Kick-off memo: draw-out power air circuit breaker, 600 A

Industrial customers for our switchgear need a three-pole low-voltage power air circuit breaker that switches and protects one feeder. It is closed and racked by hand. Plan for 2,000 a year at a factory cost of USD 2,500, tooling included.

Electrical: 600 V, 60 Hz, 600 A continuous. It must clear 22 kA at 600 V and withstand 2,200 V for a minute. The cubicle stands indoors and can carry off 150 W from the breaker. The protection gets no outside supply. The customer's controls need six auxiliary contacts.

Operation: one pull of a handle closes it, with at most 250 N, and the contacts' speed must not depend on the operator. If he lets go part way, the handle must not fly back. It must trip even while the handle is being pulled. An overcurrent trip stays visible until someone resets it. A padlock with a 6 mm shackle must hold it open.

The cubicle exists and fixes these faces:
- six flat stabs, 12.7 mm thick, at 88.9 mm pitch in two rows 159 mm apart, up to 3 mm off in height
- rail notches for 12 mm necks, 267 mm apart
- a slot for 19 mm necks on each side, against which the breaker draws itself in
- 70 to 80 mm from disconnected to connected, with a test position between
- a 3 mm earth blade, and control strips at 15 mm pitch
- a loose crank of 200 mm radius with a 9.5 mm square

The door stays shut during racking, and its opening must stay covered. The breaker must not close between positions.

Room: 420 mm wide, 620 deep and 580 high, with the handle home. The hoist takes 65 kg, on a yoke with 10 mm pins.

## Design

**What has to fit where**

The stabs fix the back of the breaker: three poles, each with a row of contacts above and below, 159 mm apart. The door fixes the front. The mechanism, the arc chutes and the protection share what lies between.

I first try the mechanism beside the poles. Three poles at 88.9 mm take 267 mm and a shaft with a spring at each end about 179 mm, so that is 446 mm against 420. The mechanism therefore stands in front of the poles, under a steel shelf. The trip unit could sit on top of the chutes, but its box is 130 mm high and the chutes end at 522 mm, which gives 652 mm against 580. It goes on the shelf, in front of the chutes.

**Thirty joules in one pull**

The contacts' speed may not depend on the arm that pulls, so the handle stretches springs and the springs close the contacts. Closing puts about 6 J into the contact springs and 6 J into the opening springs, before friction and moving masses. I want more than twice that. Two tension springs of 40 mm outside and 5.3 mm wire, on 20 mm cranks, go from 169 to 597 N over 40 mm: 2 × 383 N × 0.04 m = 31 J. Their hooks are the weakest place, with 1.13 × 597 N × 17.35 mm / 14.6 mm³ + 597 N / 22.1 mm² = 828 MPa, about half the wire's strength; the 1.13 is for the bend's curvature. Their fatigue life has to be worked out and tested.

A crank fixed to the handle would turn only 90° and never pass dead centre. A pumped ratchet would get there, but in several pulls. So a 44-tooth sector drives an 18-tooth pinion, and 90° of handle becomes 220° of pawl. Of this, 20° is free travel before the pawl meets its tooth, and 200° carries the cam past dead centre. The springs' peak moment of 16.7 Nm is 16.7 × 44/18 = 41 Nm at the handle, or 196 N on a grip 209 mm from its pivot.

A holding pawl drops into a notch every 12° of the cam, from 48° on, so an abandoned stroke stays charged. A snail on the camshaft then keeps the handle visibly out. The cam's run ends on a prop with two polyurethane cushions, which the pulled handle has swung into place.

The cam lifts a toggle, and the toggle turns one jack shaft for all poles. The toggle hangs on a cradle that a latch supports. When the latch goes, the toggle rolls off the cam and the contacts open, wherever the handle is. The latch's tip is an arc about its own axis, so the cradle's load does not turn it, and the cradle's roller runs on needles. I estimate 18 N at a trip paddle, still to be tested.

**Copper, arc and heat**

At 100 micro-ohms a pole, the loss is 3 × 600² × 0.0001 = 108 W. That sets the copper. The strap is 36 × 6.35 mm, or 2.6 A/mm², and the four main fingers reach about 3 A/mm² at their narrowest. All joints are silvered. Separate arcing contacts touch first and part last, with the mains about 3 mm apart at that moment, so the mains stay clean. The open gap at the arcing tips is about 43 mm.

The arc climbs into nine notched steel plates between two runners. The gas leaves through slits under each chute's roof, behind the trip unit. Tongues at the back and steel stays in front hold the chutes down. For the 2,200 V, I carry the live parts on glass-polyester mouldings with barriers between the poles.

Sprung fingers in cages grip the stabs, and their two rows can follow a stab that is 3 mm off.

**Protection without a supply**

A 600:1 current sensor on each pole both measures and feeds the trip board. The board stores 18 V in 2,000 µF and empties it through the coil of a magnetic latch. A permanent magnet holds the plunger against a 57 N spring, so the coil only has to turn the flux aside. The plunger also frees an indicator, which stays out until it is pushed in. A bought switch, worked by the jack shaft, gives three make and three break contacts.

**Moving it behind a shut door**

I allow 1,500 N for entering the stabs. On 40 mm cranks this is 60 Nm, and a plain right-angle drive would need 300 N on the loose crank. Spur gears and a worm give 40:1, so 1.5 Nm before friction and perhaps 5 Nm with it, or 25 N. The worm also holds the breaker where it is left. Rollers on the two cranks run in the cubicle's slots.

To insert the crank, the operator lifts a shutter, and the raised shutter holds the trip latch off. It can drop only at three notches: disconnected, test and connected. A shield slides 77 mm on the sleeve round the controls and stays behind the door.

**How it is made at 2,000 a year**

Cost and mass decide the frame. Flat 6 mm side plates would need no flanges, but they add 2 × 99,000 mm² × 3 mm of steel, or 4.7 kg. I use 3 mm sheet, cut by laser and folded, which needs no dies. The two posts are roll-formed, because they are deeper than wide. Most levers are laser-cut with reamed eyes. Where needles, the cam and latch rollers or the driving pawl run, I use case-hardened steel; the holding pawl, its ratchet and the left crank come from 450 HB plate that needs no heat treatment.

The glass-polyester mouldings are compression-moulded, with draft and cored pockets. One moulding carries the contacts of all three poles, which saves bolted barriers. Contact arms and blocks are copper forgings, milled only where they mate. The 96,000 cluster fingers and 24,000 main fingers a year are worth blanking dies. The handle is gravity-cast in aluminium and the trip case is die-cast. Needle bearings, dampers, cushions, grooved pins and the auxiliary switch are bought.

**Order of assembly**

The left mechanism plate goes on the bottom pan, the shafts and toggle go in, and the right plate closes them. The welded jack shaft enters its open saddles from behind. Then come the controls and racking gear, the sides with their posts, the upper base with its contacts, and the lower base with its sensors. Control blocks, clusters, shelf, chutes and trip unit follow. Sleeve, shield, escutcheon and handle go on last.

**Check against the brief**

- 600 A, 22 kA at 600 V, and 2,200 V: to be tested.
- 150 W: 108 W by estimate; to be tested.
- Protection without a supply: provided; pick-up to be tested.
- Six auxiliary contacts: met.
- One pull, 250 N: 196 N from the closing springs alone; to be tested with friction, the return spring and the handle link's damper.
- Speed independent of the operator: met by the springs; to be timed.
- No flying back: missed in the first 28° of the pull, where no notch holds and up to 3 J can return. Beyond that the closing springs can throw the handle back by at most 5°, to the last notch; its return spring then draws it on to the snail, which is to be tested. Before release, the handle link needs a damper that brakes only the way back, so that the grip can't strike the operator; its size and place have to be worked out, and it may add a little to the pull. The model doesn't have it yet.
- Tripping during the pull: provided; to be tested.
- Visible trip: met, but the indicator does not bar reclosing on a fault.
- Padlock: met; a 7 mm slot takes the 6 mm shackle, and the hasp that it keeps out holds the trip latch off.
- Stabs: pitch and rows met; entry at 3 mm off to be tested.
- Rails, slots, earth blade, control strips and crank square: met by size, with 12 mm necks 267 mm apart, 19 mm rollers, a sprung 2.5 mm gap for the 3 mm blade, contacts at 15 mm and a 9.5 mm square.
- Stroke: met, 77 mm with a test position.
- No closing between positions: met.
- Door opening: covered from disconnected to connected, with the 5 mm gap behind the door when connected still to be measured on the cubicle. The 77 mm stroke, less this gap, takes 72 mm of the shield's travel, but if the operator cranks on past the disconnected notch, the breaker can come out 40 × (1 + cos 10°) = 79.4 mm. With only 72 mm of travel, the racking gear would then push open the door in front of him. So the shield's tabs and lips are short enough for 77 mm, which leaves 77 - (79.4 - 5) = 2.6 mm, also for a door slightly too far back. Its springs are then pressed to 12.5 mm. Eight working coils of 1.2 mm wire would go solid at 12 mm, so they have six of 1 mm, which do so at 8 mm. The trip unit stands far enough back for its cover screws to lie 77.4 mm behind the shield's face.
- Room: met, 368 × 562 × 523 mm.
- 65 kg: estimated at 50 kg, perhaps 5 more; to be weighed. The yoke holes are 11 mm.
- USD 2,500: not costed; parts, labour and tooling must be priced before release. The folded frame, shared mouldings and bought parts serve it.

I accept some trade-offs. A held charge can be let down without closing only by finishing the stroke with the trip latch held off. The holding pawl may see 5 kN when the cam rebounds, so it has its own buffer of two 10 mm polyurethane pads. Contact wipe is set with shims on each pole. The breaker has no enclosure of its own.

design.py (build123d, millimetres) builds the pieces and their assembly, and ends with product, the parts list, where each made piece names the folder of its shop programs. Its other words: bodies: what moves as one, the first standing still; joins: how the copies of a body hold; joints: a tree, each at 0 in the pose drawn; stops: copies that meet at the end of a range; loops: pins that close a linkage; couples: gears, screws, belts and cables; followers: pushed along until they touch; springs: their two ends; order: each copy with the way it comes from, and how far; show: about six seconds of the product at work; part_of: the larger machine; yearly: how many are made in a year; spec: the ratings, loads, sizes and flows of such a product; tools: tool points with their payload; harnesses: wires and cables with their ends, holds and runs, cut to length. Part 1 of 7:

FILE: design.py
"""Three-pole draw-out air circuit breaker, 600 A 600 V, with a hand-charged spring mechanism and a solid state trip.


The shield's face is y = 0. Points of the side elevation are (y, z), and their angles run from +y toward +z."""

import math

from build123d import *


def polar(radius, angle, about=(0, 0)):
    return (about[0] + radius * math.cos(math.radians(angle)), about[1] + radius * math.sin(math.radians(angle)))


def heading(start, end):
    return math.degrees(math.atan2(end[1] - start[1], end[0] - start[0]))


def swung(point, angle, about=(0, 0)):
    """Where a point of a lever lies when the lever stands at angle on the pivot about."""
    return polar(math.hypot(*point), heading((0, 0), point) + angle, about)


def seen_from(pivot, point):
    return (point[0] - pivot[0], point[1] - pivot[1])


def knee(a, length_a, b, length_b, hand):
    """The joint of two links from a and b; hand 1 is left of the line from a to b."""
    span = math.dist(a, b)
    return polar(length_a, heading(a, b) + hand * math.degrees(math.acos((length_a**2 + span**2 - length_b**2) / (2 * length_a * span))), a)


# ---------------------------------------------------------------- sizes
VOLTS, AMPS, HZ, SENSOR_TURNS = 600, 600, 60, 600
PLAY, SIDE_PLAY, PRESS, LIGHT_PRESS = 0.05, 0.3, 0.05, 0.03  # off a running shaft; between levers; on a pressed shaft; where one side is hardened
CLEAR = {3: 3.4, 4: 4.5, 5: 5.5, 6: 6.6, 8: 9, 10: 11}
CLIP = {8: (6, 12, 0.7), 12: (9, 18.5, 1.1), 16: (12, 23, 1.3)}  # DIN 6799 by shaft: groove, outside, thickness
PIN_D, AXLE_D, HUB_D, LINK_T, CRANK_T = 8, 12, 18, 3, 10
BUSH_FLANGE, DRAFT, LONG_DRAFT, FORGE_DRAFT, FORGE_STOCK = 2, 1, 0.6, 3, 2.2
BUSH_EASE = 0.07  # as in ISO 4379, a bush is bored over size and closes to size in its plated seat
AXLE_PLAY = 0.1  # a hub sleeve closes 0.03 under its lever, and zinc takes 0.02
INSERT = {4: (6, 8), 6: (9, 12)}  # brass inserts by thread: outside, length
CLINCH = {4: (5.4, 7.9, 2), 5: (6.4, 8.7, 2), 6: (8.7, 11, 4)}  # clinch nuts by thread: hole, outside, height
NECK_AT, NECK_SHARE = 2.2, 0.6  # the neck of a DIN 1469 pin, from its end and by its diameter

# Frame
SHEET, FRAME_IN, FRAME_Y = 3, 165, 84
FRAME_OUT = FRAME_IN + SHEET
PANEL_Y = FRAME_Y + SHEET
PANEL_BACK = PANEL_Y + SHEET
SHELF_Z, SHELF_T, SHELF_BACK, SHELF_LIP = 305, 2.5, 175, 360
SHELF_UNDER = SHELF_Z - SHELF_T
PAN_Y, PAN_BACK, PAN_Z = 112, 290, 9
TAIL_Y = 520
POST_Y, POST_BACK, POST_IN, POST_T, POST_TOP = 340, 372, 142, 2.5, 452
POST_X = (POST_IN + FRAME_IN) / 2
PANEL_SCREW_X, PANEL_SCREW_Z = 157, (122, 270)
PAN_BOLTS = [(140, 23), (250, 23)]
SHELF_STUDS = [(102, 288), (156, 288)]
POST_BOLTS, POST_HOLES, POST_EYES = [[(357, z) for z in heights] for heights in ((188, 213), (160, 255, 275), (362,))]
REAR_SCREWS, GUARD_SCREW = [(418, 30), (418, 78)], (468, 76)
GUARD_LIP, GUARD_FOOT, GUARD_END = 452, 69, 477
RAIL_STUDS, RAIL_STUD = [(125, 70), (392, 70)], [(8, 12), (12, 5), (17, 3)]  # far each side of the centre of gravity at y = 260; thread, neck and head

# Front
FACE_Y, COVER_RIM, COVER_T, COVER_HALF, COVER_Z = -14, -0.1, 1.5, 96, (66, 297)
FACE_IN = FACE_Y + COVER_T
SHIELD_HALF, SHIELD_Z = 133.5, (50, 345)
SLEEVE_HALF, SLEEVE_Z, SLEEVE_T = 92, (74, 295), 2
COVER_SCREWS = [(x, z) for x in (-75, 75) for z in (86, 276)]
SLEEVE_SCREWS = [(x, z) for x in (-104, 104) for z in (110, 272)]
SHIELD_LIP, SHIELD_PLAY, SHIELD_TAB, SHIELD_TAB_Z = 6.5, 0.5, (10, 21), (86, 216)  # the shield slides along the sleeve on four tabs, so long and wide
SHIELD_TRAVEL = PANEL_Y - SHIELD_TAB[0]  # it meets the shut door 5 after the connected position, and has 2.6 left where the cranks bring the breaker furthest out
SHIELD_SPRINGS, SHIELD_SEAT, SHIELD_CUP_D, SHIELD_POCKET = [(-115, 174), (115, 174)], (17, 5), 24, (21, 5.5)  # each spring stands on a seat and in a cup
SHUTTER_WINDOW, FLAG_WINDOW, HANDLE_SLOT = (-83.5, -57.5, 210, 239), (-52, -21.5, 185, 201), (-12, 12, 79, 253)
RATING_PLATE = (22, 86.5, 170, 266)
PLATE_RIVETS = [(x, z) for x in (26, 82.5) for z in (185, 261)]
BUTTON_X, BUTTON_Z, BUTTON_D, BUTTON_SKIRT, BUTTON_TRAVEL, GUARD_R = -39.5, 150, 22, 9, 9, 16.5
GUARD_HOLE, GUARD_DEPTH, TRIP_ROD_D, TRIP_NOSE_D = BUTTON_D + 5, BUTTON_TRAVEL + BUTTON_SKIRT, 9, 7
HASP_X, HASP_Z, INDICATOR_X, INDICATOR_Z, BAR_TRAVEL = -41.5, 110, 32, 106, 10

# Poles
POLE_PITCH = 88.9
POLES = (-POLE_PITCH, 0, POLE_PITCH)
BARRIERS = (-POLE_PITCH / 2, POLE_PITCH / 2)
LOWER_Z, UPPER_Z = 193, 352
STUD_W, STUD_T, STUD_END = 32, 12.7, 440
SEAT_Y, WALL_BACK, CHUTE_SEAT, APRON_BACK = 326, 338, POST_Y, 349  # upper moulding: the wall behind the contacts, the apron behind the chutes
UPPER_HALF, FLANGE_IN, UPPER_FOOT, APRON_FOOT, LEDGE_Z, UPPER_TOP = 134, 128, 228, 372, 392, 466
UPPER_BOLT_Z, APRON_BOSS, APRON_BAND = (240, 278, 398), (0, 408), 452
LOWER_Y, LOWER_PARTING, LOWER_BACK, RIM_Y = 371, POST_BACK + 1, 376, 385
LOWER_SCREW_Z, LOWER_EAR_Z = 266, 93
SKIRT_HALF, SKIRT_Z, SKIRT_Y, SKIRT_BACK = 101, (11, 105), 377, 382  # the raised panel at the foot of the lower moulding
BLOCK_SCREWS = [(x, z) for half, z in ((12.5, 238), (10, 334)) for x in (-half, half)]  # hinge block, contact block
STRAP_Y, STRAP_W, STRAP_T, STRAP_SCREWS = 349, 36, 6.35, [(-11, 216), (11, 216)]
ROD_Y, ROD_Z, ROD_D, ROD_TAPPED = 322, (100, 186), 20, 22
STUD_SOCKET, STUD_EDGE, BAR_BEND = 5, 2.5, 13
STUD_SCREWS, STUD_LUG_Z, STUD_LUG = [(0, 142), (0, 167)], (156, 168), 8  # the lower stud's leg is screwed to its moulding, between two lugs
STAY_Y, STAY_FOOT, STAY_SCREW_Z, STAY_BOSS = 357, 307, 314, 18  # the bracket under each upper stud, and its boss
STUD_PATH = [(STUD_END, LOWER_Z), (LOWER_Y - STUD_T / 2, LOWER_Z), (LOWER_Y - STUD_T / 2, ROD_Z[0] - STUD_T / 2), (ROD_Y - 16, ROD_Z[0] - STUD_T / 2)]
STRAP_BEND, STRAP_PATH = 10, [(STRAP_Y + STRAP_T / 2, 224), (STRAP_Y + STRAP_T / 2, ROD_Z[1] + STRAP_T / 2), (ROD_Y - 15, ROD_Z[1] + STRAP_T / 2)]
SENSOR_Z, SENSOR_H, SENSOR_TUBE, SENSOR_FLOOR, SENSOR_EYE, WINDING_H = 110, 44, 64, 2.5, -43, 30
SENSOR_SCREWS = [(x, z) for x in (-25, 25) for z in (116, 140)]
SENSOR_BACK, SENSOR_TERMINALS, SENSOR_POST = LOWER_Y - ROD_Y, [(-8, -22), (8, -22)], [(9, 1.5), (7, 11.5)]  # the posts' foot and shank
WINDING_TOP = SENSOR_FLOOR + WINDING_H
SENSOR_POST_L = sum(length for _, length in SENSOR_POST)
SENSOR_TOP = SENSOR_Z + WINDING_TOP + SENSOR_POST_L

# Contacts, drawn closed about their pivots
HINGE, ARM_T, ARM_OPEN, ARM_PIN = (304, 250), 12.7, 18, (-22, 62)
FINGER_PIVOT, FINGER_T, ARCING_T = (298, 378), 4.8, 7.8  # ground on both sides
CONTACT_Y, MAIN_Z, ARCING_Y, ARCING_Z, BLOCK_Y = 289, 350, 296, 420, 316
MAIN_TIP_T, ARCING_TIP_T, BRIDGE_T = 2, 3, 6
MAIN_REST, ARCING_REST = -5.5, 13.5  # the mains wipe 2.7, and stand 3.3 apart when the arcing tips make or part
# Disc springs keep the pivots pressed that carry the current: outside, bore, thickness, free and fitted height
HINGE_DISC, FINGER_DISC = (25, 12.2, 0.7, 1.6, 1.05), (18, 8.2, 0.8, 1.3, 1)  # DIN 2093 C 25 with 540 N on each end of the loose cheek; 420 N through fingers and cheeks
HINGE_D, ARM_HUB, FINGER_IN = 12, 15, ARCING_T / 2 + FINGER_DISC[-1]
HINGE_BOLTS, HINGE_FACE, CHEEK_R, CHEEK_X = [HINGE, (HINGE[0], 220)], (17, 18), 13, -ARM_T / 2 - FINGER_T  # through the arm and the block's heel; x and diameter of their spot faces
HINGE_END = CHEEK_X - HINGE_DISC[-1]
FINGER_END_PLAY = 0.15
FINGER_X, FINGER_SLOT = (-FINGER_IN - 2 * FINGER_T, -FINGER_IN - FINGER_T, FINGER_IN, FINGER_IN + FINGER_T), 2 * FINGER_IN + 4 * FINGER_T
CONTACT_SPRINGS, CONTACT_SPRING_Y, CONTACT_POCKET = [(hand * (FINGER_IN + FINGER_T), MAIN_Z + 6) for hand in (-1, 1)], (300, 318.5), 11.5  # 93 N a finger
ARCING_SPRING_Z, ARCING_SPRING_Y, ARCING_POCKET = 404, (CONTACT_SPRING_Y[0], 324), 19.5  # 170 N at the arcing tip
SHIM_T, SHIM_W = 0.5, 19.5  # each pole's wipe is set to 2.4 to 3.2 after running in, with none to five pairs of shims behind its block
BLOCK_BACK = SEAT_Y - SHIM_T

# Disconnect clusters, about the middle of their springs
CLUSTER_Y, CLUSTER_BOLT_Y, CAGE_IN, CAGE_T = 463, 394, 16.5, 1.5
CLUSTER_FINGER_X, TIE_X = (-15.75, -7.25, 2.25, 10.75), (-9, 9)
CLUSTER_RIVETS = [(-33, 14), (-33, -14), (0, 0)]
CLUSTER_T, FINGER_BACK, KEY_Z = 5, 23, 43

# Arc chutes
CHUTE_HALF, CHUTE_IN, CHUTE_TOP, SHELL_HALF, RIB_HALF, ROOF_Z = 32.75, 24.75, 514, 35.5, 40.5, 522
ROOF_HALF, ROOF_T, SHOULDER_Z, SEAM_Y, SEAM_LAP = 29.5, 2, 516, 265, 4
CHUTE_BOLTS, SHELL_BAYS = [(218, 478), (326, 483)], [(214, 259), (263, 316)]
STACK_Y, SPLITTER_T, SPLITTER_HALF, SPLITTER_Z = [230 + 8 * k for k in range(11)], 2, 27.5, (432, 502)  # nine splitters between two arc runners
NOTCH_HALF, RUNNER_W, RUNNER_ROOT, RUNNER_TOE = 13, 10, 26, (9, 5)
RETAINER_Y, RETAINER_Z, RETAINER_T, RECESS_Y, TIE_BOSS_Y = 192, 419.5, 12, 210, 311
# The arc's pressure lifts a chute: behind, tongues hook it into the upper moulding; in front, two stays tie the retainer to the shelf
TONGUE_L, TONGUE_Z, TONGUE_POCKETS, RETAINER_BACK, CHUTE_STUD_Z = 6, (376, 385), [(23.5, 40), (49, 65.5), (112.5, 123.5)], 203, 318

# Secondary contacts and earth contact
SECONDARY_Y, BAY_PITCH = 436, 82.5
SECONDARY_X, EMPTY_BAY_X = [BAY_PITCH * k for k in (1.5, 0.5, -1.5)], -BAY_PITCH / 2
SECONDARY_PITCH, CHANNEL_Z, TAB_Y, TAB_Z, CONTACT_SCREW_Y = 15, 42, -22, 69, 59
SECONDARY_WAYS = [SECONDARY_PITCH * (k - 1.5) for k in range(4)]
CHANNEL_ROOF, SECONDARY_TOP, SECONDARY_BROW, SECONDARY_SCREWS, FIN_Z, FIN_T = 66, 80, 65, [(-27, 8), (27, 8)], (36, 75), 2.4
EARTH_X, EARTH_BOLT, EARTH_H, EARTH_T, EARTH_MOUTH, EARTH_FLARE = -170, (440, 200.5), 42, 2, 456, (9, 15)
EARTH_GAP, EARTH_JOGGLE = 2.5, (378, 400)  # a thin nut holds the leaves 0.5 closer than the cubicle's blade is thick
EARTH_OUT, EARTH_IN = [EARTH_X + hand * (EARTH_GAP / 2 + EARTH_T) for hand in (-1, 1)]
EARTH_SEAT = EARTH_IN + 15

# Mechanism housing
HOUSING_IN, HOUSING_T = 26, 4
HOUSING_OUT = HOUSING_IN + HOUSING_T
SPACERS, SPIGOT = [(130, 28), (75, 225), (56, 163), (240, 95)], (9, HOUSING_T - 0.5)  # the spigots sit in reamed holes, and keep the two plates in line
SPRING_ANCHORS, GROOVE_X, GROOVE_D = [(87, 224), (68, 163)], 7, 4.5  # of the cradle and tripper springs
FOOT_X, FOOT_BOLT_Y, HEAD_BOLT_Y = 47, (150, 215), 155
LEVER_X = 46  # inner face of the levers on pivot studs

# Handle, and behind it the charging train
HANDLE, HANDLE_SWING, HANDLE_HALF, FOOT_ARC, GRIP, GRIP_HALF, GRIP_R = (2, 110), 90, 11, 70, (-24, 317), 49, 9.5
LINK_ARM, HANDLE_PINS, HANDLE_LEVER_X = polar(31, 48), [(-21, 16), (-21, 38)], (-6.65, 2.65)  # a drift reaches both pins, over hasp and indicator
MODULE, BACKLASH, SECTOR_TEETH, PINION_TEETH, SECTOR_X, SECTOR_T = 2, 0.15, 44, 18, 7, 12
CAMSHAFT, CAMSHAFT_D, TORQUE_PIN_D, PINION_D, PINION_X = (184, 134), 16, 6, 30, 6.3
INNER_CUP, OUTER_CUP, CUP_L, PINION_HOUSING_D = 22, 37, 12, 45  # the pinion has needles inside and out, so it turns back freely under the closed toggle's 740 N
MESH_SPAN = MODULE * (SECTOR_TEETH + PINION_TEETH) / 2
MESH = math.degrees(math.asin((CAMSHAFT[1] - HANDLE[1]) / MESH_SPAN))
SECTOR = polar(-MESH_SPAN, MESH, CAMSHAFT)
SECTOR_HUB, SECTOR_STOP_R, SECTOR_STOP_AT = 31.5, 21.5, 240
HANDLE_LINK_T, LINK_LUG, HANDLE_STUD, HANDLE_SPRING_X = 4, (15, 5), (133, 133), NECK_AT - 18
HANDLE_HOOK = swung(LINK_LUG, 0, swung(LINK_ARM, 0, HANDLE))
SECTOR_STOP = polar(SECTOR_STOP_R, SECTOR_STOP_AT, SECTOR)
CARRIER_X, CARRIER_T, CARRIER_HOME = HOUSING_OUT + BUSH_FLANGE + SIDE_PLAY, 5, 120
RATCHET_X = CARRIER_X + CARRIER_T + SIDE_PLAY
HOLD_T, HOLD_PAWL_T, HOLD_WASHER = 6, 5, 2.5
CRANK_X = -CARRIER_X - HOLD_T - CRANK_T
PAWL_R, TOOTH_R, RATCHET_R = 40, 24, 31
LOST_MOTION = 20  # of the pawl behind the tooth, so it drops in wherever friction leaves the cam
PAWL_REACH, TOOTH_AT = math.sqrt(PAWL_R**2 - TOOTH_R**2), -math.degrees(math.acos(TOOTH_R / PAWL_R))
PAWL, PAWL_AT = polar(PAWL_R, CARRIER_HOME, CAMSHAFT), CARRIER_HOME + TOOTH_AT - 90
PAWL_T, PAWL_EAR, PAWL_POST, PAWL_TAIL, PAWL_LIFT = 8, (0, 15.5), (26, 18), polar(24, 190), 16
THROW, ANCHOR, ANCHOR_D = 20, (297, 31), 16
CRANK_AT = heading(CAMSHAFT, ANCHOR)
CRANK_PIN = polar(THROW, CRANK_AT, CAMSHAFT)
HOOK_OUT, HOOK_D, HOOK_W, STUD_NECK = 22, 10, 6, 8  # groove of a spring pin; neck of a spring stud
CLOSING_X = RATCHET_X + CRANK_T + HOOK_OUT

# Jack shaft and push rods
JACK, JACK_D, POLE_CRANK, PUSH_ROD, ROD_EYE = (216, 270), 20, 30, 52, 12
ROD_REAR = swung(ARM_PIN, ARM_OPEN, HINGE)
ROD_FRONT = knee(JACK, POLE_CRANK, ROD_REAR, PUSH_ROD, 1)
JACK_SWING = heading(JACK, ROD_FRONT) - heading(JACK, knee(JACK, POLE_CRANK, swung(ARM_PIN, 0, HINGE), PUSH_ROD, 1))
DRIVE_CRANK, DRIVE_AT, TAIL_AT, CRANK_HUB, CRANK_END = 32, 204, 310, 18, 10
DRIVE_PIN, TAIL_PIN = polar(DRIVE_CRANK, DRIVE_AT, JACK), polar(DRIVE_CRANK, TAIL_AT, JACK)
SPRING_LEVER_X = FRAME_IN - BUSH_FLANGE - SIDE_PLAY - CRANK_T
OPENING_X, OPENING_STUD = SPRING_LEVER_X - HOOK_OUT, (187, 160)
SADDLE_T, SADDLE_BOLTS = 6, [(-16, -12), (-16, 12)]  # the bearings beside the toggle, about the shaft
DAMPER_D, DAMPER_L, DAMPER_STROKE = 12, 58, 10  # two oil dampers take the 11 J of opening with 0.7 kN each, and give none of it back
DAMPER_ROD, DAMPER_BUTTON, DAMPER_SEAT_T, DAMPER_SEAT_Z, DAMPER_BOLTS = (3.2, 18), (8, 5), 20, 224, [(201, 196), (201, 216)]
DAMPER_X, DAMPER_Y, DAMPER_TOP = FRAME_IN - DAMPER_SEAT_T / 2, 185.5, DRIVE_PIN[1] - CRANK_END - DAMPER_BUTTON[1]
SWITCH_BOX, SWITCH_X, SWITCH_SCREWS = (256, 308, 205, 260), 141, [(266, 215), (298, 215)]

# Holding pawl: it keeps the charge when a stroke is given up, and catches the cam on its dwell as it rebounds
HOLD_R, HOLD_DEPTH, HOLD_PITCH, HOLD_RAKE = 28, 3, 12, 0.7  # the ratchet's radius and a notch's depth; in degrees, the notches' pitch and undercut
HOLD_TURNS, CATCH_TURN = range(48, 180, HOLD_PITCH), 345  # turns of the cam at which it holds; the last lies within the driving pawl's lost motion
HOLD_TIP_AT, HOLD_X = 230, -HOUSING_OUT - HOLD_WASHER - 0.1 - HOLD_PAWL_T
HOLD_PIVOT = polar(2 * HOLD_R, HOLD_TIP_AT + 60, CAMSHAFT)
HOLD_REACH = math.dist(HOLD_PIVOT, polar(HOLD_R, HOLD_TIP_AT, CAMSHAFT))
HOLD_LIFT = math.degrees(HOLD_DEPTH / HOLD_REACH)
HOLD_AT, HOLD_TAIL, HOLD_STUD = HOLD_TIP_AT - 90 - HOLD_LIFT, (0, 20), (150, 88)
HOLD_HEEL, HOLD_GAP, HOLD_GIVE = 12, 0.2, 6  # a buffer stands so far behind the pawl's heel
BUFFER_W, BUFFER_L, BUFFER_T, CAP_T = 14, 40, 10, 6  # its two pads of 90 Shore A take up to 12 J of rebound with 5 kN
SEAT_W, SEAT_T, SEAT_HOLES = 24, 15, [(0, -10), (0, 10)]  # the block behind them
HOLD_PAD = HOLD_HEEL + HOLD_GAP + CAP_T + 2 * BUFFER_T
HOLD_SEAT = polar(-HOLD_PAD - SEAT_W / 2, HOLD_AT, HOLD_PIVOT)
HOLD_BOLTS = [swung(at, HOLD_AT, HOLD_SEAT) for at in SEAT_HOLES]
HOLD_HOOK, HOLD_SPRING_X, HOLD_DOWEL = swung(HOLD_TAIL, HOLD_AT, HOLD_PIVOT), HOLD_X + HOLD_PAWL_T - 12 + NECK_AT, polar(17, CRANK_AT - 45)

# While a charge is held, a snail on the camshaft keeps the handle 13 to 27 degrees out; finishing the stroke with the button pressed lets the charge down
SNAIL_X, SNAIL_BASE, SNAIL_R, SNAIL_LOBE, SNAIL_HUB, SNAIL_PIN_X, FEELER_R = 3, 20, 39, (248, 360), (30, 13), -2, 10

# Closing interlock: while the contacts are closed, a shoe lifts the pawl. The pulled handle swings in a cushioned prop, which ends every run of the cam
INTERLOCK, INTERLOCK_CRANK, INTERLOCK_X = (226, 208), 22, RATCHET_X + PAWL_T + 1
INTERLOCK_AT = heading(JACK, INTERLOCK) + JACK_SWING / 2
INTERLOCK_PIN = polar(INTERLOCK_CRANK, INTERLOCK_AT, JACK)
FORK_AT = heading(INTERLOCK, polar(INTERLOCK_CRANK, INTERLOCK_AT - JACK_SWING, JACK))
INTERLOCK_OFF = heading(INTERLOCK, INTERLOCK_PIN) - FORK_AT
SHOE_R = math.dist(CAMSHAFT, swung(PAWL_TAIL, PAWL_AT + PAWL_LIFT, PAWL)) + 4
STOP_R, OVERRUN = 40, 4  # the crank's nose meets the prop so many degrees past dead centre, in line with the interlock shaft
STOP_AT = heading(CAMSHAFT, INTERLOCK) + math.degrees(math.acos(STOP_R / math.dist(CAMSHAFT, INTERLOCK)))
PROP_X, PROP_AT, PROP_REACH = CRANK_X + CRANK_T / 2, STOP_AT + 90, math.dist(INTERLOCK, polar(STOP_R, STOP_AT, CAMSHAFT))
PROP_SEAT, PROP_HEAD, PROP_THREAD, CUSHION_WASHER, CUSHION_D = 8, 4, (6, 12), 2, 20  # two cushions take the 27 J of a trip-free stroke in 18 mm
CUSHION_L = (PROP_REACH - PROP_SEAT - PROP_HEAD) / 2 - CUSHION_WASHER
PROP_CRANK, PROP_LINK, PROP_ARM, PROP_ARM_AT, PROP_PIN_AT, PROP_LINK_X = polar(17, 80), 130, 52, 162, 70, SECTOR_X + SECTOR_T + 2 * SIDE_PLAY  # the link swings the prop 24 degrees as the handle is pulled
SECTOR_PIN = swung(PROP_CRANK, 0, SECTOR)
PROP_PIN = knee(SECTOR_PIN, PROP_LINK, INTERLOCK, PROP_ARM, 1)
PROP_OFF = heading(INTERLOCK, PROP_PIN) - PROP_ARM_AT
INTERLOCK_CLIPS = (HOUSING_OUT + 0.2, RATCHET_X - 1.35, RATCHET_X + PAWL_T + 0.2)

# Toggle and trip latch
CAM_X, ROLLER_R, MAIN_LINK, GUIDE_LINK = -17.5, 10, 94, 56
NEEDLE_CUP, GROUND_FIT = 12, 0.02  # the rollers run on needles and the tripper bar in PTFE, so 18 N at a paddle free the latch from its load of 700 N
CAM_PACE = [(190, 0), (215, 8), (235, 8), (255, 3), (280, 2), (325, 0)]  # turn of the cam, and the jack shaft's pace: slow through the wipe, which the springs then make without a run-up
RESET, CLOSE = (63, 147), (CAM_PACE[0][0], CAM_PACE[-1][0])  # turn of the cam while the cradle resets, and while the contacts close
CAM_SLACK, RESET_OVER = 3, 1.5  # degrees of the jack shaft by which the cam's base clears the roller, so the cradle rises so many past the latch
INNER_X = (CAM_X - SIDE_PLAY - LINK_T, CAM_X + CRANK_T + SIDE_PLAY)
OUTER_X = (INNER_X[0] - SIDE_PLAY - LINK_T, INNER_X[1] + LINK_T + SIDE_PLAY)
SHORT_GRIP, LONG_GRIP = INNER_X[1] + LINK_T - INNER_X[0], OUTER_X[1] + LINK_T - OUTER_X[0]
CRADLE, CRADLE_PIN, CRADLE_ROLLER, CRADLE_HOOK = (158, 238), (-16, -41), (-48, -19), polar(24, 226)
KNEE_CLOSED = knee(swung(CRADLE_PIN, 0, CRADLE), GUIDE_LINK, polar(DRIVE_CRANK, DRIVE_AT - JACK_SWING, JACK), MAIN_LINK, -1)
CAM_HIGH = math.dist(CAMSHAFT, KNEE_CLOSED) - ROLLER_R - PLAY
KNEE = knee(CAMSHAFT, CAM_HIGH + ROLLER_R + PLAY, DRIVE_PIN, MAIN_LINK, -1)
GUIDE_PIN = knee(CRADLE, math.hypot(*CRADLE_PIN), KNEE, GUIDE_LINK, -1)
CRADLE_FALL = heading(CRADLE, GUIDE_PIN) - heading((0, 0), CRADLE_PIN)
LATCH_ROLLER = swung(CRADLE_ROLLER, CRADLE_FALL, CRADLE)
CRADLE_STOP = swung(polar(8.5 + 2.5 + PRESS, heading((0, 0), CRADLE_ROLLER) - 90, CRADLE_ROLLER), -RESET_OVER, CRADLE)
TRIPPER, TRIPPED, LATCH_TAIL, PADDLE_SCREW_X, PADDLE_FLAT, PADDLE_T = (108, 177), 18, (0, -14), 41, 3, 2
PADDLE_W, PADDLE_ENDS, TRIPPER_BUSH = 17, (-31, 22), [(20, 1), (14, 6)]  # the bush's flange and sleeve
LATCH_STOP = (TRIPPER[0] - 7.5, TRIPPER[1] + LATCH_TAIL[1])
ROCKER, BAR_PIN = (99, 128), (108, 108)

# Magnetic latch: the magnet holds the plunger with 150 N against a spring of 57 N, until the coil turns its flux aside into the pole's flange
MAGNET_X, MAGNET_Z, MAGNET_L, PLUNGER_D, PLUNGER_L = 62, 106, 42, 12, 64
POT_D, POT_BORE, POT_DEPTH, BACK_IRON, POT_PIN, LEAD_SLOT = 36, 31, 37, 8, (3, 10), (7, 31)
MAGNET_D, MAGNET_T, SHUNT_D, SHUNT_T, CORE_D, POLE_FACE = 20, 3, 26, 3, 14, 22
BOBBIN_AT = BACK_IRON + MAGNET_T + SHUNT_T
BOBBIN, BOBBIN_WALL, COIL_D, COIL_LEADS = (POT_BORE - 0.5, POT_DEPTH - BOBBIN_AT), 1.5, 28, 25
COIL_TURNS, COIL_WIRE, COIL_OHMS, COIL_AMPS = 960, 0.28, 19, 0.95  # 370 to 450 ampere-turns free the plunger; the reservoir alone gives 640, and with the sensors feeding it 900
YOKE_X, YOKE_Y, YOKE_T, YOKE_HALF = 39.2, PANEL_Y - PLUNGER_L, 4, 9

# No hand reaches the plunger: its pin only unhooks the indicator, and a sprung lever pushes it home as the contacts open
INDICATOR_T, INDICATOR_TOP, INDICATOR_BARB, INDICATOR_DIP = 4, 10, 1.7, 1.6  # the bar's tail dips so many degrees at most
INDICATOR_HOOK, INDICATOR_STUD, INDICATOR_SPRING_X = (80, 122), (52, 142), INDICATOR_X + 10 - NECK_AT
RESET_WASHER, RESET_T, RESET_ARM, RESET_STUD, RESET_OFFSET = 1.6, 5, (30, 0), (116, 242), 35
RESET_X, RESET_SPRING_X, RESET_HOOK = LEVER_X + LINK_T + RESET_WASHER + 0.1, HOUSING_OUT + FRAME_IN - OPENING_X, swung(RESET_ARM, 0, ROCKER)
LIFTER_HOLE = seen_from(INTERLOCK, polar(65, 143, CAMSHAFT))
LIFTER_PIN = swung(LIFTER_HOLE, INTERLOCK_OFF, INTERLOCK)

# Flag
FLAG, FLAG_R, FLAG_ARM, FLAG_LINK_X = (15, 193), 26, polar(26, 60), -39
FLAG_PIN = swung(FLAG_ARM, 0, FLAG)
LINK_GRIP = LINK_T + SIDE_PLAY + CRANK_T

# Racking cranks
RACK_X, RACK_Z, DRIVE_TEETH, DRIVEN_TEETH, WHEEL_TEETH = -70.5, 224, 18, 24, 30
WORM_D, WORM_L, WORM_BACKLASH, WHEEL_T, SPUR_T = 24, 26, 0.2, 12, 7
WORM_X = RACK_X - MODULE * (DRIVE_TEETH + DRIVEN_TEETH) / 2
CROSS, CROSS_D, CROSS_FLATS = (130, RACK_Z + (WORM_D + MODULE * WHEEL_TEETH) / 2), 16, 12
RACK_RATIO = DRIVEN_TEETH / DRIVE_TEETH * WHEEL_TEETH
RACK_CRANK, RACK_CRANK_T, RACK_CRANK_X, RACK_AT = 40, 6, FRAME_OUT + 0.5, 68
RACK_HUB, RACK_PIN_D, RACK_PIN_X = 24, 3, RACK_CRANK_X + RACK_CRANK_T / 2  # pinned flush, for the cubicle's cam plates pass over the hubs
WITHDRAWN, DISCONNECTED, TEST, CONNECTED = -35, 20, 90, 170
RACKED_IN, RACKED_OUT = (CONNECTED - RACK_AT) * RACK_RATIO, (WITHDRAWN - RACK_AT) * RACK_RATIO
LIMIT_T, LIMIT_R, LIMIT_BITE, DOG_REACH = 8, 31, 1.8, 17  # in the last turn each way an arm comes before a dog on the racking shaft, so the gears never carry a forced crank
DOG_TILT, LIMIT_PIN_AT = (RACKED_OUT - RACKED_IN) % 360 / 2, -(WITHDRAWN + CONNECTED) / 2
DOG_AT = -DOG_TILT - RACKED_IN % 360
GEAR_Y, BRACKET_Y, BRACKET_TENON, WORM_THREAD = PANEL_BACK + BUSH_FLANGE + 0.2, 157, (213, 220), (8, 13)
BRACKET_BACK, BRACKET_BOLTS = BRACKET_Y + CRANK_T, [(BRACKET_Y + CRANK_T / 2, z) for z in (196, 220)]
WORM_SHOULDER = BRACKET_BACK + BUSH_FLANGE + 0.1
SHUTTER, SHUTTER_DROP, SHUTTER_STUD, SHUTTER_HOOK = (98, 240), 13, (62, 188), (62, 244)
INDEX_R, INDEX_X, SHUTTER_SPRING_X = 24, -60, NECK_AT - LEVER_X - 10
INDEX_PIN = (CROSS[0], CROSS[1] - INDEX_R - 2)
SHUTTER_LOCK, LOCK_FORK, LOCK_BEAK = (46, 191), 56, 28  # worked by the padlock hasp: pivot, arm below, arm above
LOCK_PIN = (SHUTTER_LOCK[0] + BAR_TRAVEL / 2, SHUTTER_LOCK[1] - LOCK_FORK)
LOCK_SWING = 2 * math.degrees(math.atan(BAR_TRAVEL / 2 / LOCK_FORK))

# Trip unit; features of the box are about the middle of its front
BOX_X, BOX_Y, BOX_Z, BOX_W, BOX_H, BOX_D, BOX_RIM, BOX_BEAD = 59.5, 80, 457.5, 209, 130, 82, 7, 0.8
BOX_SCREWS = [(x, z) for x in (-96.5, 96.5) for z in (-57, 57)]
LUG_X, LUG_Z, LUG_T, BRACKET_FOOT = (-95.5, 95.5), -81, 3, [(-4, 110), (-4, 130)]
COVER_SEAT, PANE_T, FILM_T, NAME_PLATE_TOP = 3, 2, 0.5, -9
DIAL_T, DIAL_SPACER, BOARD, BOARD_Y, BOARD_T = 1, 10, (176, 104), 27.5, 1.6
DIAL_Y = BOARD_Y - DIAL_SPACER - 2 * FILM_T - DIAL_T
BOARD_SCREWS = [(x, z) for x in (-80, 80) for z in (-42, 42)]
DIAL_SCREWS, SWITCHES = [(-26.5, 1), (26.5, 1)], [(-53, -2.5), (53, -2.5)]
TAP_Z, TAP_PITCH, TAPS = 22.5, 5, [(-68, 5, 2), (-23, 5, 2), (20.5, 4, 1), (66.5, 6, 4)]  # middle, ways, the way that is plugged
BLANK_WINDOWS = [(-64.5, 45.5, 33, 8), (-25.5, 45.5, 23, 8), (22.5, 45.5, 28, 8), (68, 45.5, 23, 8), (0, -2.5, 12, 12)]
DIAL_SLOTS = [(x, z - 8, 4.5, 20, 2) for x, z in DIAL_SCREWS]
LEAD_HOLES, LEAD_Y, PAD_Z = (17, 35), 23, -36
BLOCK_X, TERMINAL_Y, TERMINAL_STEP, TERMINAL_Z, TAG_Z, TERMINAL_TOP = 64.5, 106, 322, 355, 378, 391
TERMINALS = [BLOCK_X + 16 * (k - 3.5) for k in range(8)]
BLOCK_FEET = [(BLOCK_X - 60, 124), (BLOCK_X + 60, 124)]
STAY_LEG_X, STAY_SCREWS = 48, [(x, z) for x, z in BOARD_SCREWS if z < 0]  # into the back of the board's lower pillars
STAY_FEET, BRACKET_FEET = [(BOX_X + x, 148) for x in (-STAY_LEG_X, STAY_LEG_X)], [(BOX_X + lug + x, y) for lug in LUG_X for x, y in BRACKET_FOOT]
SHELF_NUTS = BRACKET_FEET + BLOCK_FEET + STAY_FEET
SHELF_GROMMETS = [(33, 99), (92, 99)]

# Holds of the wiring
LATCH_GROMMET, PANEL_CLIPS, SIDE_CLIPS = (66, 140), [(95, 235), (95, 185)], [(295, 130), (325, 51)]
WALL_TIE, PAN_TIES, SENSOR_PLUG = (112, 60), [(140, 215), (128, 255)], (128, 296, 20)
CABLE_CLIPS, CLIP_BAND = [(x, 56) for x in (59.5, 24.5, -24.5, -59.5)], 1.2


# ---------------------------------------------------------------- sketch helpers
def side(x):
    """Sketch in (y, z); it extrudes toward +x."""
    return Plane.YZ.offset(x)


def front(y):
    """Sketch in (x, z); it extrudes toward -y."""
    return Plane.XZ.offset(-y)


def rear(y):
    """Sketch in (-x, z); it extrudes toward +y."""
    return Plane((0, y, 0), x_dir=(-1, 0, 0), z_dir=(0, 1, 0))


def level(z):
    return Plane.XY.offset(z)


FLAT = level(0)


def box(u0, u1, v0, v1, radius=0):
    return [(u0, v0, radius), (u1, v0, radius), (u1, v1, radius), (u0, v1, radius)]


def centred(u, v, width, height, radius=0):
    return box(u - width / 2, u + width / 2, v - height / 2, v + height / 2, radius)


def flipped(corners):
    return [(-c[0], *c[1:]) for c in reversed(corners)]


def both(half):
    return half + flipped(half)


def outline(plane, *polygons):
    """Polygons of corners (u, v) or (u, v, radius)."""
    with BuildSketch(plane) as sketch:
        for corners in polygons:
            spots, rounds = [Vector(c[0], c[1]) for c in corners], []
            for k, (corner, spot) in enumerate(zip(corners, spots)):
                radius = corner[2] if len(corner) > 2 else 0
                back, on = (spots[k - 1] - spot).normalized(), (spots[(k + 1) % len(spots)] - spot).normalized()
                half = math.radians(back.get_angle(on)) / 2
                reach = radius / math.tan(half)
                rounds.append([spot + back * reach, spot + (back + on).normalized() * (radius / math.sin(half) - radius), spot + on * reach] if radius else [spot])
            with BuildLine():
                for k, arc in enumerate(rounds):
                    if (arc[0] - rounds[k - 1][-1]).length > 1e-6:
                        Line(rounds[k - 1][-1], arc[0])
                    if len(arc) == 3:
                        ThreePointArc(*arc)
            make_face()
    return sketch.sketch


def discs(plane, places, diameter):
    with BuildSketch(plane) as sketch:
        with Locations(*places):
            Circle(diameter / 2)
    return sketch.sketch


def holes(plane, places, diameter, depth):
    extrude(discs(plane, places, diameter), depth, mode=Mode.SUBTRACT)


def cut(sketch, depth, taper=0):
    extrude(sketch, depth, taper=taper, mode=Mode.SUBTRACT)


def tie_slots(plane, places, depth):
    """Two slots with a bridge between them, for a cable tie."""
    cut(outline(plane, *[centred(u + step, v, 3, 7, 1.5) for u, v in places for step in (-4.5, 4.5)]), depth)


def folded(plane, path, thickness, radius=None):
    """The section of a sheet that is bent along its middle line."""
    radius, spots, faces = radius or thickness, [Vector(*p) for p in path], {1: [], -1: []}
    ways = [(b - a).normalized() for a, b in zip(spots, spots[1:])]
    for spot, before, after in zip(spots, [ways[0], *ways], [*ways, ways[-1]]):
        mitre, bend = Vector(-before.Y - after.Y, before.X + after.X) / (1 + before.dot(after)), before.cross(after).Z
        for hand, corners in faces.items():
            corner = spot + mitre * (hand * thickness / 2)
            corners.append((corner.X, corner.Y, 0 if abs(bend) < 1e-9 else radius if bend * hand > 0 else radius + thickness))
    return outline(plane, faces[1] + faces[-1][::-1])


def lever(plane, hub, *ends):
    """Round ends (centre, radius), each tied to the hub by its tangents."""
    with BuildSketch(plane) as sketch:
        for centre, radius in (hub, *ends):
            with Locations(centre):
                Circle(radius)
        for centre, radius in ends:
            way, spread = heading(hub[0], centre), math.degrees(math.acos((hub[1] - radius) / math.dist(hub[0], centre)))
            Polygon(polar(hub[1], way - spread, hub[0]), polar(radius, way - spread, centre), polar(radius, way + spread, centre), polar(hub[1], way + spread, hub[0]), align=None)
    return sketch.sketch


def turned(steps, start=0, bore=0, lead=0.4):
    """Revolves steps (diameter, length) about z from start, with a lead-in at both ends."""
    corners, z = [], start
    for diameter, length in steps:
        corners += [(diameter / 2, z), (diameter / 2, z + length)]
        z += length
    (first, _), (last, _) = corners[0], corners[-1]
    if lead:
        corners = [(first - lead, start), (first, start + lead), *corners[1:-1], (last, z - lead), (last - lead, z)]
    revolve(outline(Plane.XZ, [(bore / 2, start), *corners, (bore / 2, z)]), Axis.Z)


def clip_end(diameter, play=PLAY):
    """The groove for an E-clip, and the collar behind it."""
    return [(CLIP[diameter][0], CLIP[diameter][2] + 0.05), (diameter - play, 1.5)]


def gear(plane, teeth, backlash=BACKLASH, at=0):
    """Involute teeth of 20 degrees, the first one toward at."""
    pitch = MODULE * teeth / 2
    base, root, tip = pitch * math.cos(math.radians(20)), pitch - 1.25 * MODULE, pitch + MODULE
    roll = lambda r: math.degrees(math.tan(math.acos(base / r)) - math.acos(base / r))
    foot = max(base, root)
    flank = [(r, 90 / teeth - math.degrees(backlash / 2 / pitch) + roll(pitch) - roll(r)) for r in (foot + (tip - foot) * (k / 5) ** 1.5 for k in range(6))]
    with BuildSketch(plane) as sketch:
        with BuildLine():
            for middle in (at + 360 * k / teeth for k in range(teeth)):
                for hand in (-1, 1):
                    Spline(*[polar(r, middle + hand * half) for r, half in flank])
                    if foot > root:
                        Line(polar(root, middle + hand * flank[0][1]), polar(foot, middle + hand * flank[0][1]))
                ThreePointArc(polar(tip, middle - flank[-1][1]), polar(tip, middle), polar(tip, middle + flank[-1][1]))
                ThreePointArc(polar(root, middle + flank[0][1]), polar(root, middle + 180 / teeth), polar(root, middle + 360 / teeth - flank[0][1]))
        make_face()
    return sketch.sketch


def flats(plane, diameter, across):
    """A round with two flats."""
    with BuildSketch(plane) as sketch:
        Circle(diameter / 2)
        Rectangle(diameter + 2, across, mode=Mode.INTERSECT)
    return sketch.sketch


def is_nook(plate, edge):
    return sum(plate.part.is_inside(edge.center() + Vector(polar(0.1, angle))) for angle in range(1, 360, 10)) > 20


def blend(plate, radius):
    """Rounds the sharp inside corners of a flat piece, as the cutter leaves them."""
    fillet([edge for edge in plate.edges().filter_by(Axis.Z) if is_nook(plate, edge)], radius)


def cross_holes(heights, diameter, angle=0):
    """Holes for cross pins, through the z axis."""
    extrude(discs(Plane.YZ.rotated((0, 0, angle)), [(0, z) for z in heights], diameter), 60, both=True, mode=Mode.SUBTRACT)


O = (0, 0)


# ---------------------------------------------------------------- standard parts
def hexagon(across, height):
    with BuildSketch() as sketch:
        RegularPolygon(across / 2, 6, major_radius=False)
    extrude(sketch.sketch, height)


HEXAGON = {4: (7, 2.8, 3.2), 5: (8, 3.5, 4.7), 6: (10, 4, 5.2), 8: (13, 5.3, 6.8), 10: (16, 6.4, 8.4)}  # across flats, head, nut
PAN_HEAD = {2.9: (5.5, 2.4), 3: (5.6, 2.4), 3.5: (6.6, 2.9), 4: (8, 3.1), 4.2: (8, 3.5), 5: (9.5, 3.7), 6: (12, 4.6)}


def make_bolt(size, length):
    with BuildPart() as bolt:
        hexagon(*HEXAGON[size][:2])
        extrude(discs(FLAT, [O], size), -length)
    return bolt.part


def make_screw(size, length):
    head, height = PAN_HEAD[size]
    with BuildPart() as screw:
        revolve(outline(Plane.XZ, [(0, -length), (size / 2, -length), (size / 2, 0), (head / 2, 0), (head / 2, height, height * 0.55), (0, height)]), Axis.Z)
        cut(outline(level(height), centred(0, 0, head / 2, size / 5), centred(0, 0, size / 5, head / 2)), -height / 2)
    return screw.part


def make_nut(size, collar=0):
    across, _, height = HEXAGON[size]
    with BuildPart() as nut:
        hexagon(across, height)
        if collar:
            extrude(discs(level(height), [O], across * 0.9), collar)
        holes(FLAT, [O], size, height + collar)
    return nut.part


def make_tapped_hexagon(size, across, length):
    with BuildPart() as spacer:
        hexagon(across, length)
        holes(FLAT, [O], size, length)
    return spacer.part


def make_ring(outside, bore, length, lead=0):
    with BuildPart() as ring:
        turned([(outside, length)], bore=bore, lead=lead)
    return ring.part


def make_disc_spring(outside, bore, thickness, free, fitted):
    """As it sits, with its rim on z = 0."""
    with BuildPart() as disc:
        revolve(outline(Plane.XZ, [(outside / 2, 0), (outside / 2, thickness), (bore / 2, fitted), (bore / 2, fitted - thickness)]), Axis.Z)
    return disc.part


def make_lined_bush():
    flange, (sleeve, length) = TRIPPER_BUSH
    with BuildPart() as lined:
        turned([flange, (sleeve + PRESS, length)], start=-flange[1], bore=AXLE_D, lead=0.3)
    return lined.part


def make_dowel(diameter, length):
    with BuildPart() as dowel:
        turned([(diameter, length)], lead=diameter / 10)
    return dowel.part


def make_grooved_pin(diameter, length):
    return make_dowel(diameter + PRESS, length)


def make_necked_pin(diameter, length):
    """A grooved pin with a neck for a spring's hook, about the middle of the neck."""
    with BuildPart() as pin:
        turned([(diameter + PRESS, length - NECK_AT - 0.8), (NECK_SHARE * diameter, 1.6), (diameter, NECK_AT - 0.8)], start=NECK_AT - length, lead=0.3)
    return pin.part


def make_clinch_nut(size):
    hole, outside, height = CLINCH[size]
    with BuildPart() as nut:
        turned([(hole, 0.9), (outside, height)], start=-0.9, bore=size, lead=0)
    return nut.part


def make_insert(size):
    with BuildPart() as insert:
        turned([(INSERT[size][0] + PRESS, INSERT[size][1])], bore=size)
    return insert.part


def make_clinch_stud():
    return make_ring(6, 0, 12)


def make_clip(shaft):
    groove, outside, thickness = CLIP[shaft]
    with BuildPart() as clip:
        turned([(outside, thickness)], bore=groove, lead=0)
        cut(outline(FLAT, [(0, -0.42 * groove), (outside, -0.6 * groove), (outside, 0.6 * groove), (0, 0.42 * groove)]), thickness)
    return clip.part


def make_rivet(diameter, grip):
    head, height = 0.875 * diameter, 0.6 * diameter
    with BuildPart() as rivet:
        revolve(outline(Plane.XZ, [(0, height), (head, height, height), (head, 0), (diameter / 2, 0), (diameter / 2, -grip), (head, -grip), (head, -grip - height, height), (0, -grip - height)]), Axis.Z)
    return rivet.part


def make_grommet(hole, wall):
    with BuildPart() as grommet:
        turned([(hole * 1.25, 1.5), (hole, wall), (hole * 1.25, 1.5)], start=-1.5, bore=hole * 0.75)
    return grommet.part


def cable_eye(bore):
    return (bore / 2 + CLIP_BAND + 5, bore / 2 + CLIP_BAND)


def make_cable_clip(bore, screw):
    eye = cable_eye(bore)
    with BuildPart() as clip:
        extrude(outline(side(0), box(-5, eye[0], 0, 2 * CLIP_BAND)), 5, both=True)
        extrude(discs(side(0), [eye], bore + 2 * CLIP_BAND), 5, both=True)
        holes(side(-5), [eye], bore, 10)
        holes(FLAT, [O], CLEAR[screw], 2 * CLIP_BAND)
    return clip.part


def make_spring(outer, wire, length, hook=0):
    """A coil spring, as the tube that it fills when fitted; hook is how far each hook stands out."""
    mean, half = (outer - wire) / 2, 0.35 * wire
    with BuildPart() as spring:
        turned([(outer, length - 2 * hook)], start=hook, bore=outer - 2 * wire, lead=0)
        if hook:
            for crown, root in ((half, hook + wire), (length - half, length - hook - wire)):
                extrude(folded(Plane.XZ, [(-mean, root), (-mean, crown), (mean, crown), (mean, root)], 2 * half, mean - half), half, both=True)
    return spring.part

# ---------------------------------------------------------------- frame
def side_plate(hand):
    middle = FRAME_IN + SHEET / 2
    with BuildPart() as plate:
        extrude(outline(side(FRAME_IN), [(PANEL_BACK, 88), (PAN_Y, 76, 5), (PAN_Y, 0, 3), (TAIL_Y, 0, 3), (TAIL_Y, 94, 6), (POST_BACK, 118, 6), (POST_BACK, SHELF_UNDER, 3), (PANEL_BACK, SHELF_UNDER)]), SHEET)
        for foot, top in ((88, 170.5), (173.5, SHELF_UNDER)):
            extrude(folded(level(foot), [(middle, PANEL_BACK + 2), (middle, FRAME_Y + SHEET / 2), (146, FRAME_Y + SHEET / 2)], SHEET), top - foot)
        holes(front(PANEL_Y), [(PANEL_SCREW_X, z) for z in PANEL_SCREW_Z], CLEAR[5], SHEET)
        cut(outline(front(PANEL_Y), centred(PANEL_SCREW_X - 3, 191, 4, 14, 2)), SHEET)  # clear of the bend
        inside = side(FRAME_IN)
        holes(inside, PAN_BOLTS + POST_BOLTS, CLEAR[6], SHEET)
        cut(outline(inside, centred(PANEL_BACK, 172, 6, 3, 1.5)), SHEET)  # bend relief
        holes(inside, SHELF_STUDS, 6, SHEET)
        holes(inside, [*REAR_SCREWS, GUARD_SCREW], CLEAR[5], SHEET)
        holes(inside, [*RAIL_STUDS, *DAMPER_BOLTS, OPENING_STUD], 8.4, SHEET)
        holes(inside, [JACK], JACK_D + 5, SHEET)
        holes(inside, [CROSS], CROSS_D + 4, SHEET)
        holes(inside, POST_HOLES, 5, SHEET)
        if hand > 0:
            holes(inside, SWITCH_SCREWS, CLEAR[4], SHEET)
            holes(inside, SIDE_CLIPS, 3, SHEET)
            holes(front(PANEL_Y), [(PANEL_SCREW_X - 1, 229)], 3, SHEET)
        else:
            holes(inside, BRACKET_BOLTS, CLEAR[6], SHEET)
            mirror(about=Plane.YZ, mode=Mode.REPLACE)
    return plate.part


def make_left_side_plate():
    return side_plate(-1)


def make_right_side_plate():
    return side_plate(1)


def post(hand):
    inner, outer, web = POST_IN + POST_T / 2, FRAME_IN - POST_T / 2, POST_Y + POST_T / 2
    with BuildPart() as channel:
        extrude(folded(level(108), [(inner, POST_BACK), (inner, web), (outer, web), (outer, POST_BACK)], POST_T, 2), POST_TOP - 108)
        fillet(channel.edges().filter_by(Axis.X).group_by(Axis.Z)[-1].group_by(Axis.Y)[-1], 4)
        back = front(POST_Y + POST_T)
        extrude(outline(back, [(POST_X - 7, 110), (POST_X - 7, 82, 3), (POST_X + 7, 82, 3), (POST_X + 7, 110)]), POST_T)
        holes(back, [(POST_X, 435)], 11, POST_T)  # for the lifting yoke
        cut(outline(back, centred(POST_X, 331, 7, 28, 1)), POST_T)
        holes(back, [(POST_X, z) for z in (LOWER_EAR_Z, *UPPER_BOLT_Z)], CLINCH[6][0], POST_T)
        holes(side(FRAME_IN), POST_BOLTS, CLEAR[6], -POST_T)
        holes(side(FRAME_IN), POST_HOLES + POST_EYES, 5, -POST_T)
        if hand < 0:
            mirror(about=Plane.YZ, mode=Mode.REPLACE)
    return channel.part


def make_left_post():
    return post(-1)


def make_right_post():
    return post(1)


def make_bottom_pan():
    wall, floor = FRAME_IN - SHEET / 2, PAN_Z - SHEET / 2
    with BuildPart() as pan:
        extrude(folded(front(PAN_BACK), [(-wall, 33), (-wall, floor), (wall, floor), (wall, 33)], SHEET), PAN_BACK - PAN_Y - 10)
        extrude(folded(side(0), [(PAN_Y + SHEET / 2, 74), (PAN_Y + SHEET / 2, floor), (PAN_Y + 12, floor)], SHEET), FRAME_IN - 2 * SHEET, both=True)
        extrude(outline(front(PAN_Y + SHEET), box(0.5 - FRAME_IN, FRAME_IN - 0.5, 16, 74)), SHEET)
        holes(level(PAN_Z), [(x, y) for x in (-FOOT_X, FOOT_X) for y in FOOT_BOLT_Y], CLINCH[6][0], -SHEET)
        holes(side(-FRAME_IN), PAN_BOLTS, CLINCH[6][0], 2 * FRAME_IN)
        tie_slots(front(PAN_Y), [WALL_TIE], -SHEET)
        tie_slots(level(PAN_Z), PAN_TIES, -SHEET)
    return pan.part


def make_shelf():
    wall, deck, upright = FRAME_IN - SHELF_T / 2, SHELF_Z - SHELF_T / 2, SHELF_BACK - SHELF_T / 2
    crest, hem = SHELF_LIP - SHELF_T / 2, upright - 2 * SHELF_T
    with BuildPart() as shelf:
        extrude(folded(front(166), [(-wall, 279), (-wall, deck), (wall, deck), (wall, 279)], SHELF_T), 166 - 92)
        extrude(folded(side(0), [(FRAME_Y, deck), (upright, deck), (upright, SHELF_Z + 6)], SHELF_T), FRAME_IN - 2 * SHELF_T, both=True)
        extrude(folded(side(0), [(upright, SHELF_Z + 3), (upright, crest), (hem, crest), (hem, SHELF_LIP - 12)], SHELF_T, SHELF_T / 2), FRAME_IN, both=True)
        top = level(SHELF_Z)
        with BuildSketch(top) as opening, Locations((-109, 148)):  # to grease the worm wheel
            Ellipse(28, 15)
        cut(opening.sketch, -SHELF_T)
        holes(top, [(-145, 113)], 11, -SHELF_T)
        holes(top, [(-132, 113), (-61, 115)], 5, -SHELF_T)
        holes(top, SHELF_GROMMETS, 12, -SHELF_T)
        holes(top, [(x, HEAD_BOLT_Y) for x in (-FOOT_X, FOOT_X)], CLEAR[6], -SHELF_T)
        holes(top, SHELF_NUTS, CLINCH[5][0], -SHELF_T)
        holes(front(SHELF_BACK), [(x, CHUTE_STUD_Z) for x in BARRIERS], 6, SHELF_T)
        cut(outline(side(-FRAME_IN), *[centred(y, z - 10, CLEAR[6], 20 + CLEAR[6], CLEAR[6] / 2) for y, z in SHELF_STUDS]), 2 * FRAME_IN)  # drop over the studs
    return shelf.part


def make_front_panel():
    back, bar, catch = front(PANEL_BACK), INDICATOR_X + INDICATOR_T + 0.2, INDICATOR_Z + INDICATOR_TOP
    with BuildPart() as panel:
        extrude(outline(back, box(SHEET - FRAME_IN, FRAME_IN - SHEET, 82, SHELF_UNDER - 1, 3)), SHEET)
        cut(outline(back, [(-30.5, 94), (bar, 94), (bar, catch), (30.5, catch), (30.5, 155), (36, 155), (36, 262, 3), (-57, 262, 3), (-57, 179, 3), (-36, 179), (-36, 156), (-30.5, 156)]), SHEET)
        cut(outline(back, box(HASP_X - 0.2, HASP_X + LINK_T + 0.2, BAR_PIN[1] - 6.2, BAR_PIN[1] + 6.2)), SHEET)
        cut(outline(back, centred(YOKE_X + YOKE_T / 2, MAGNET_Z, YOKE_T + 0.8, 2 * YOKE_HALF + 0.8)), SHEET)
        holes(back, [(BUTTON_X, BUTTON_Z)], TRIP_NOSE_D + 0.3, SHEET)
        holes(back, SHIELD_SPRINGS, SHIELD_CUP_D, SHEET)
        holes(back, [(RACK_X, RACK_Z), (WORM_X, RACK_Z)], AXLE_D + 4, SHEET)
        holes(back, SLEEVE_SCREWS, CLINCH[5][0], SHEET)
        holes(back, [(x, z) for x in (-PANEL_SCREW_X, PANEL_SCREW_X) for z in PANEL_SCREW_Z], CLEAR[5], SHEET)
        holes(back, [(MAGNET_X, MAGNET_Z)], CLEAR[6], SHEET)
        holes(back, [LATCH_GROMMET], 12, SHEET)
        holes(back, PANEL_CLIPS, 3, SHEET)
    return panel.part


def make_secondary_panel():
    wall, web = FRAME_IN - SHEET / 2, SECONDARY_Y - SHEET / 2
    with BuildPart() as panel:
        extrude(folded(level(10), [(-wall, 408), (-wall, web), (wall, web), (wall, 408)], SHEET), 82)
        extrude(folded(side(0), [(web, 12), (web, SHEET / 2), (467, SHEET / 2)], SHEET), FRAME_IN - 2 * SHEET, both=True)
        back = front(SECONDARY_Y)
        cut(outline(back, *[box(x - 31.5, x + 31.5, FIN_Z[0] - 1, FIN_Z[1] + 1, 1) for x in SECONDARY_X]), SHEET)
        cut(outline(back, [(EMPTY_BAY_X + x, z) for x, z in both([(38, 14), (48, 28), (48, 58), (38, 72)])]), SHEET)
        holes(FLAT, [(EMPTY_BAY_X + x, 450) for x in (-37, 37)], 5, SHEET)
        holes(side(-FRAME_IN), REAR_SCREWS, CLINCH[5][0], 2 * FRAME_IN)
    return panel.part
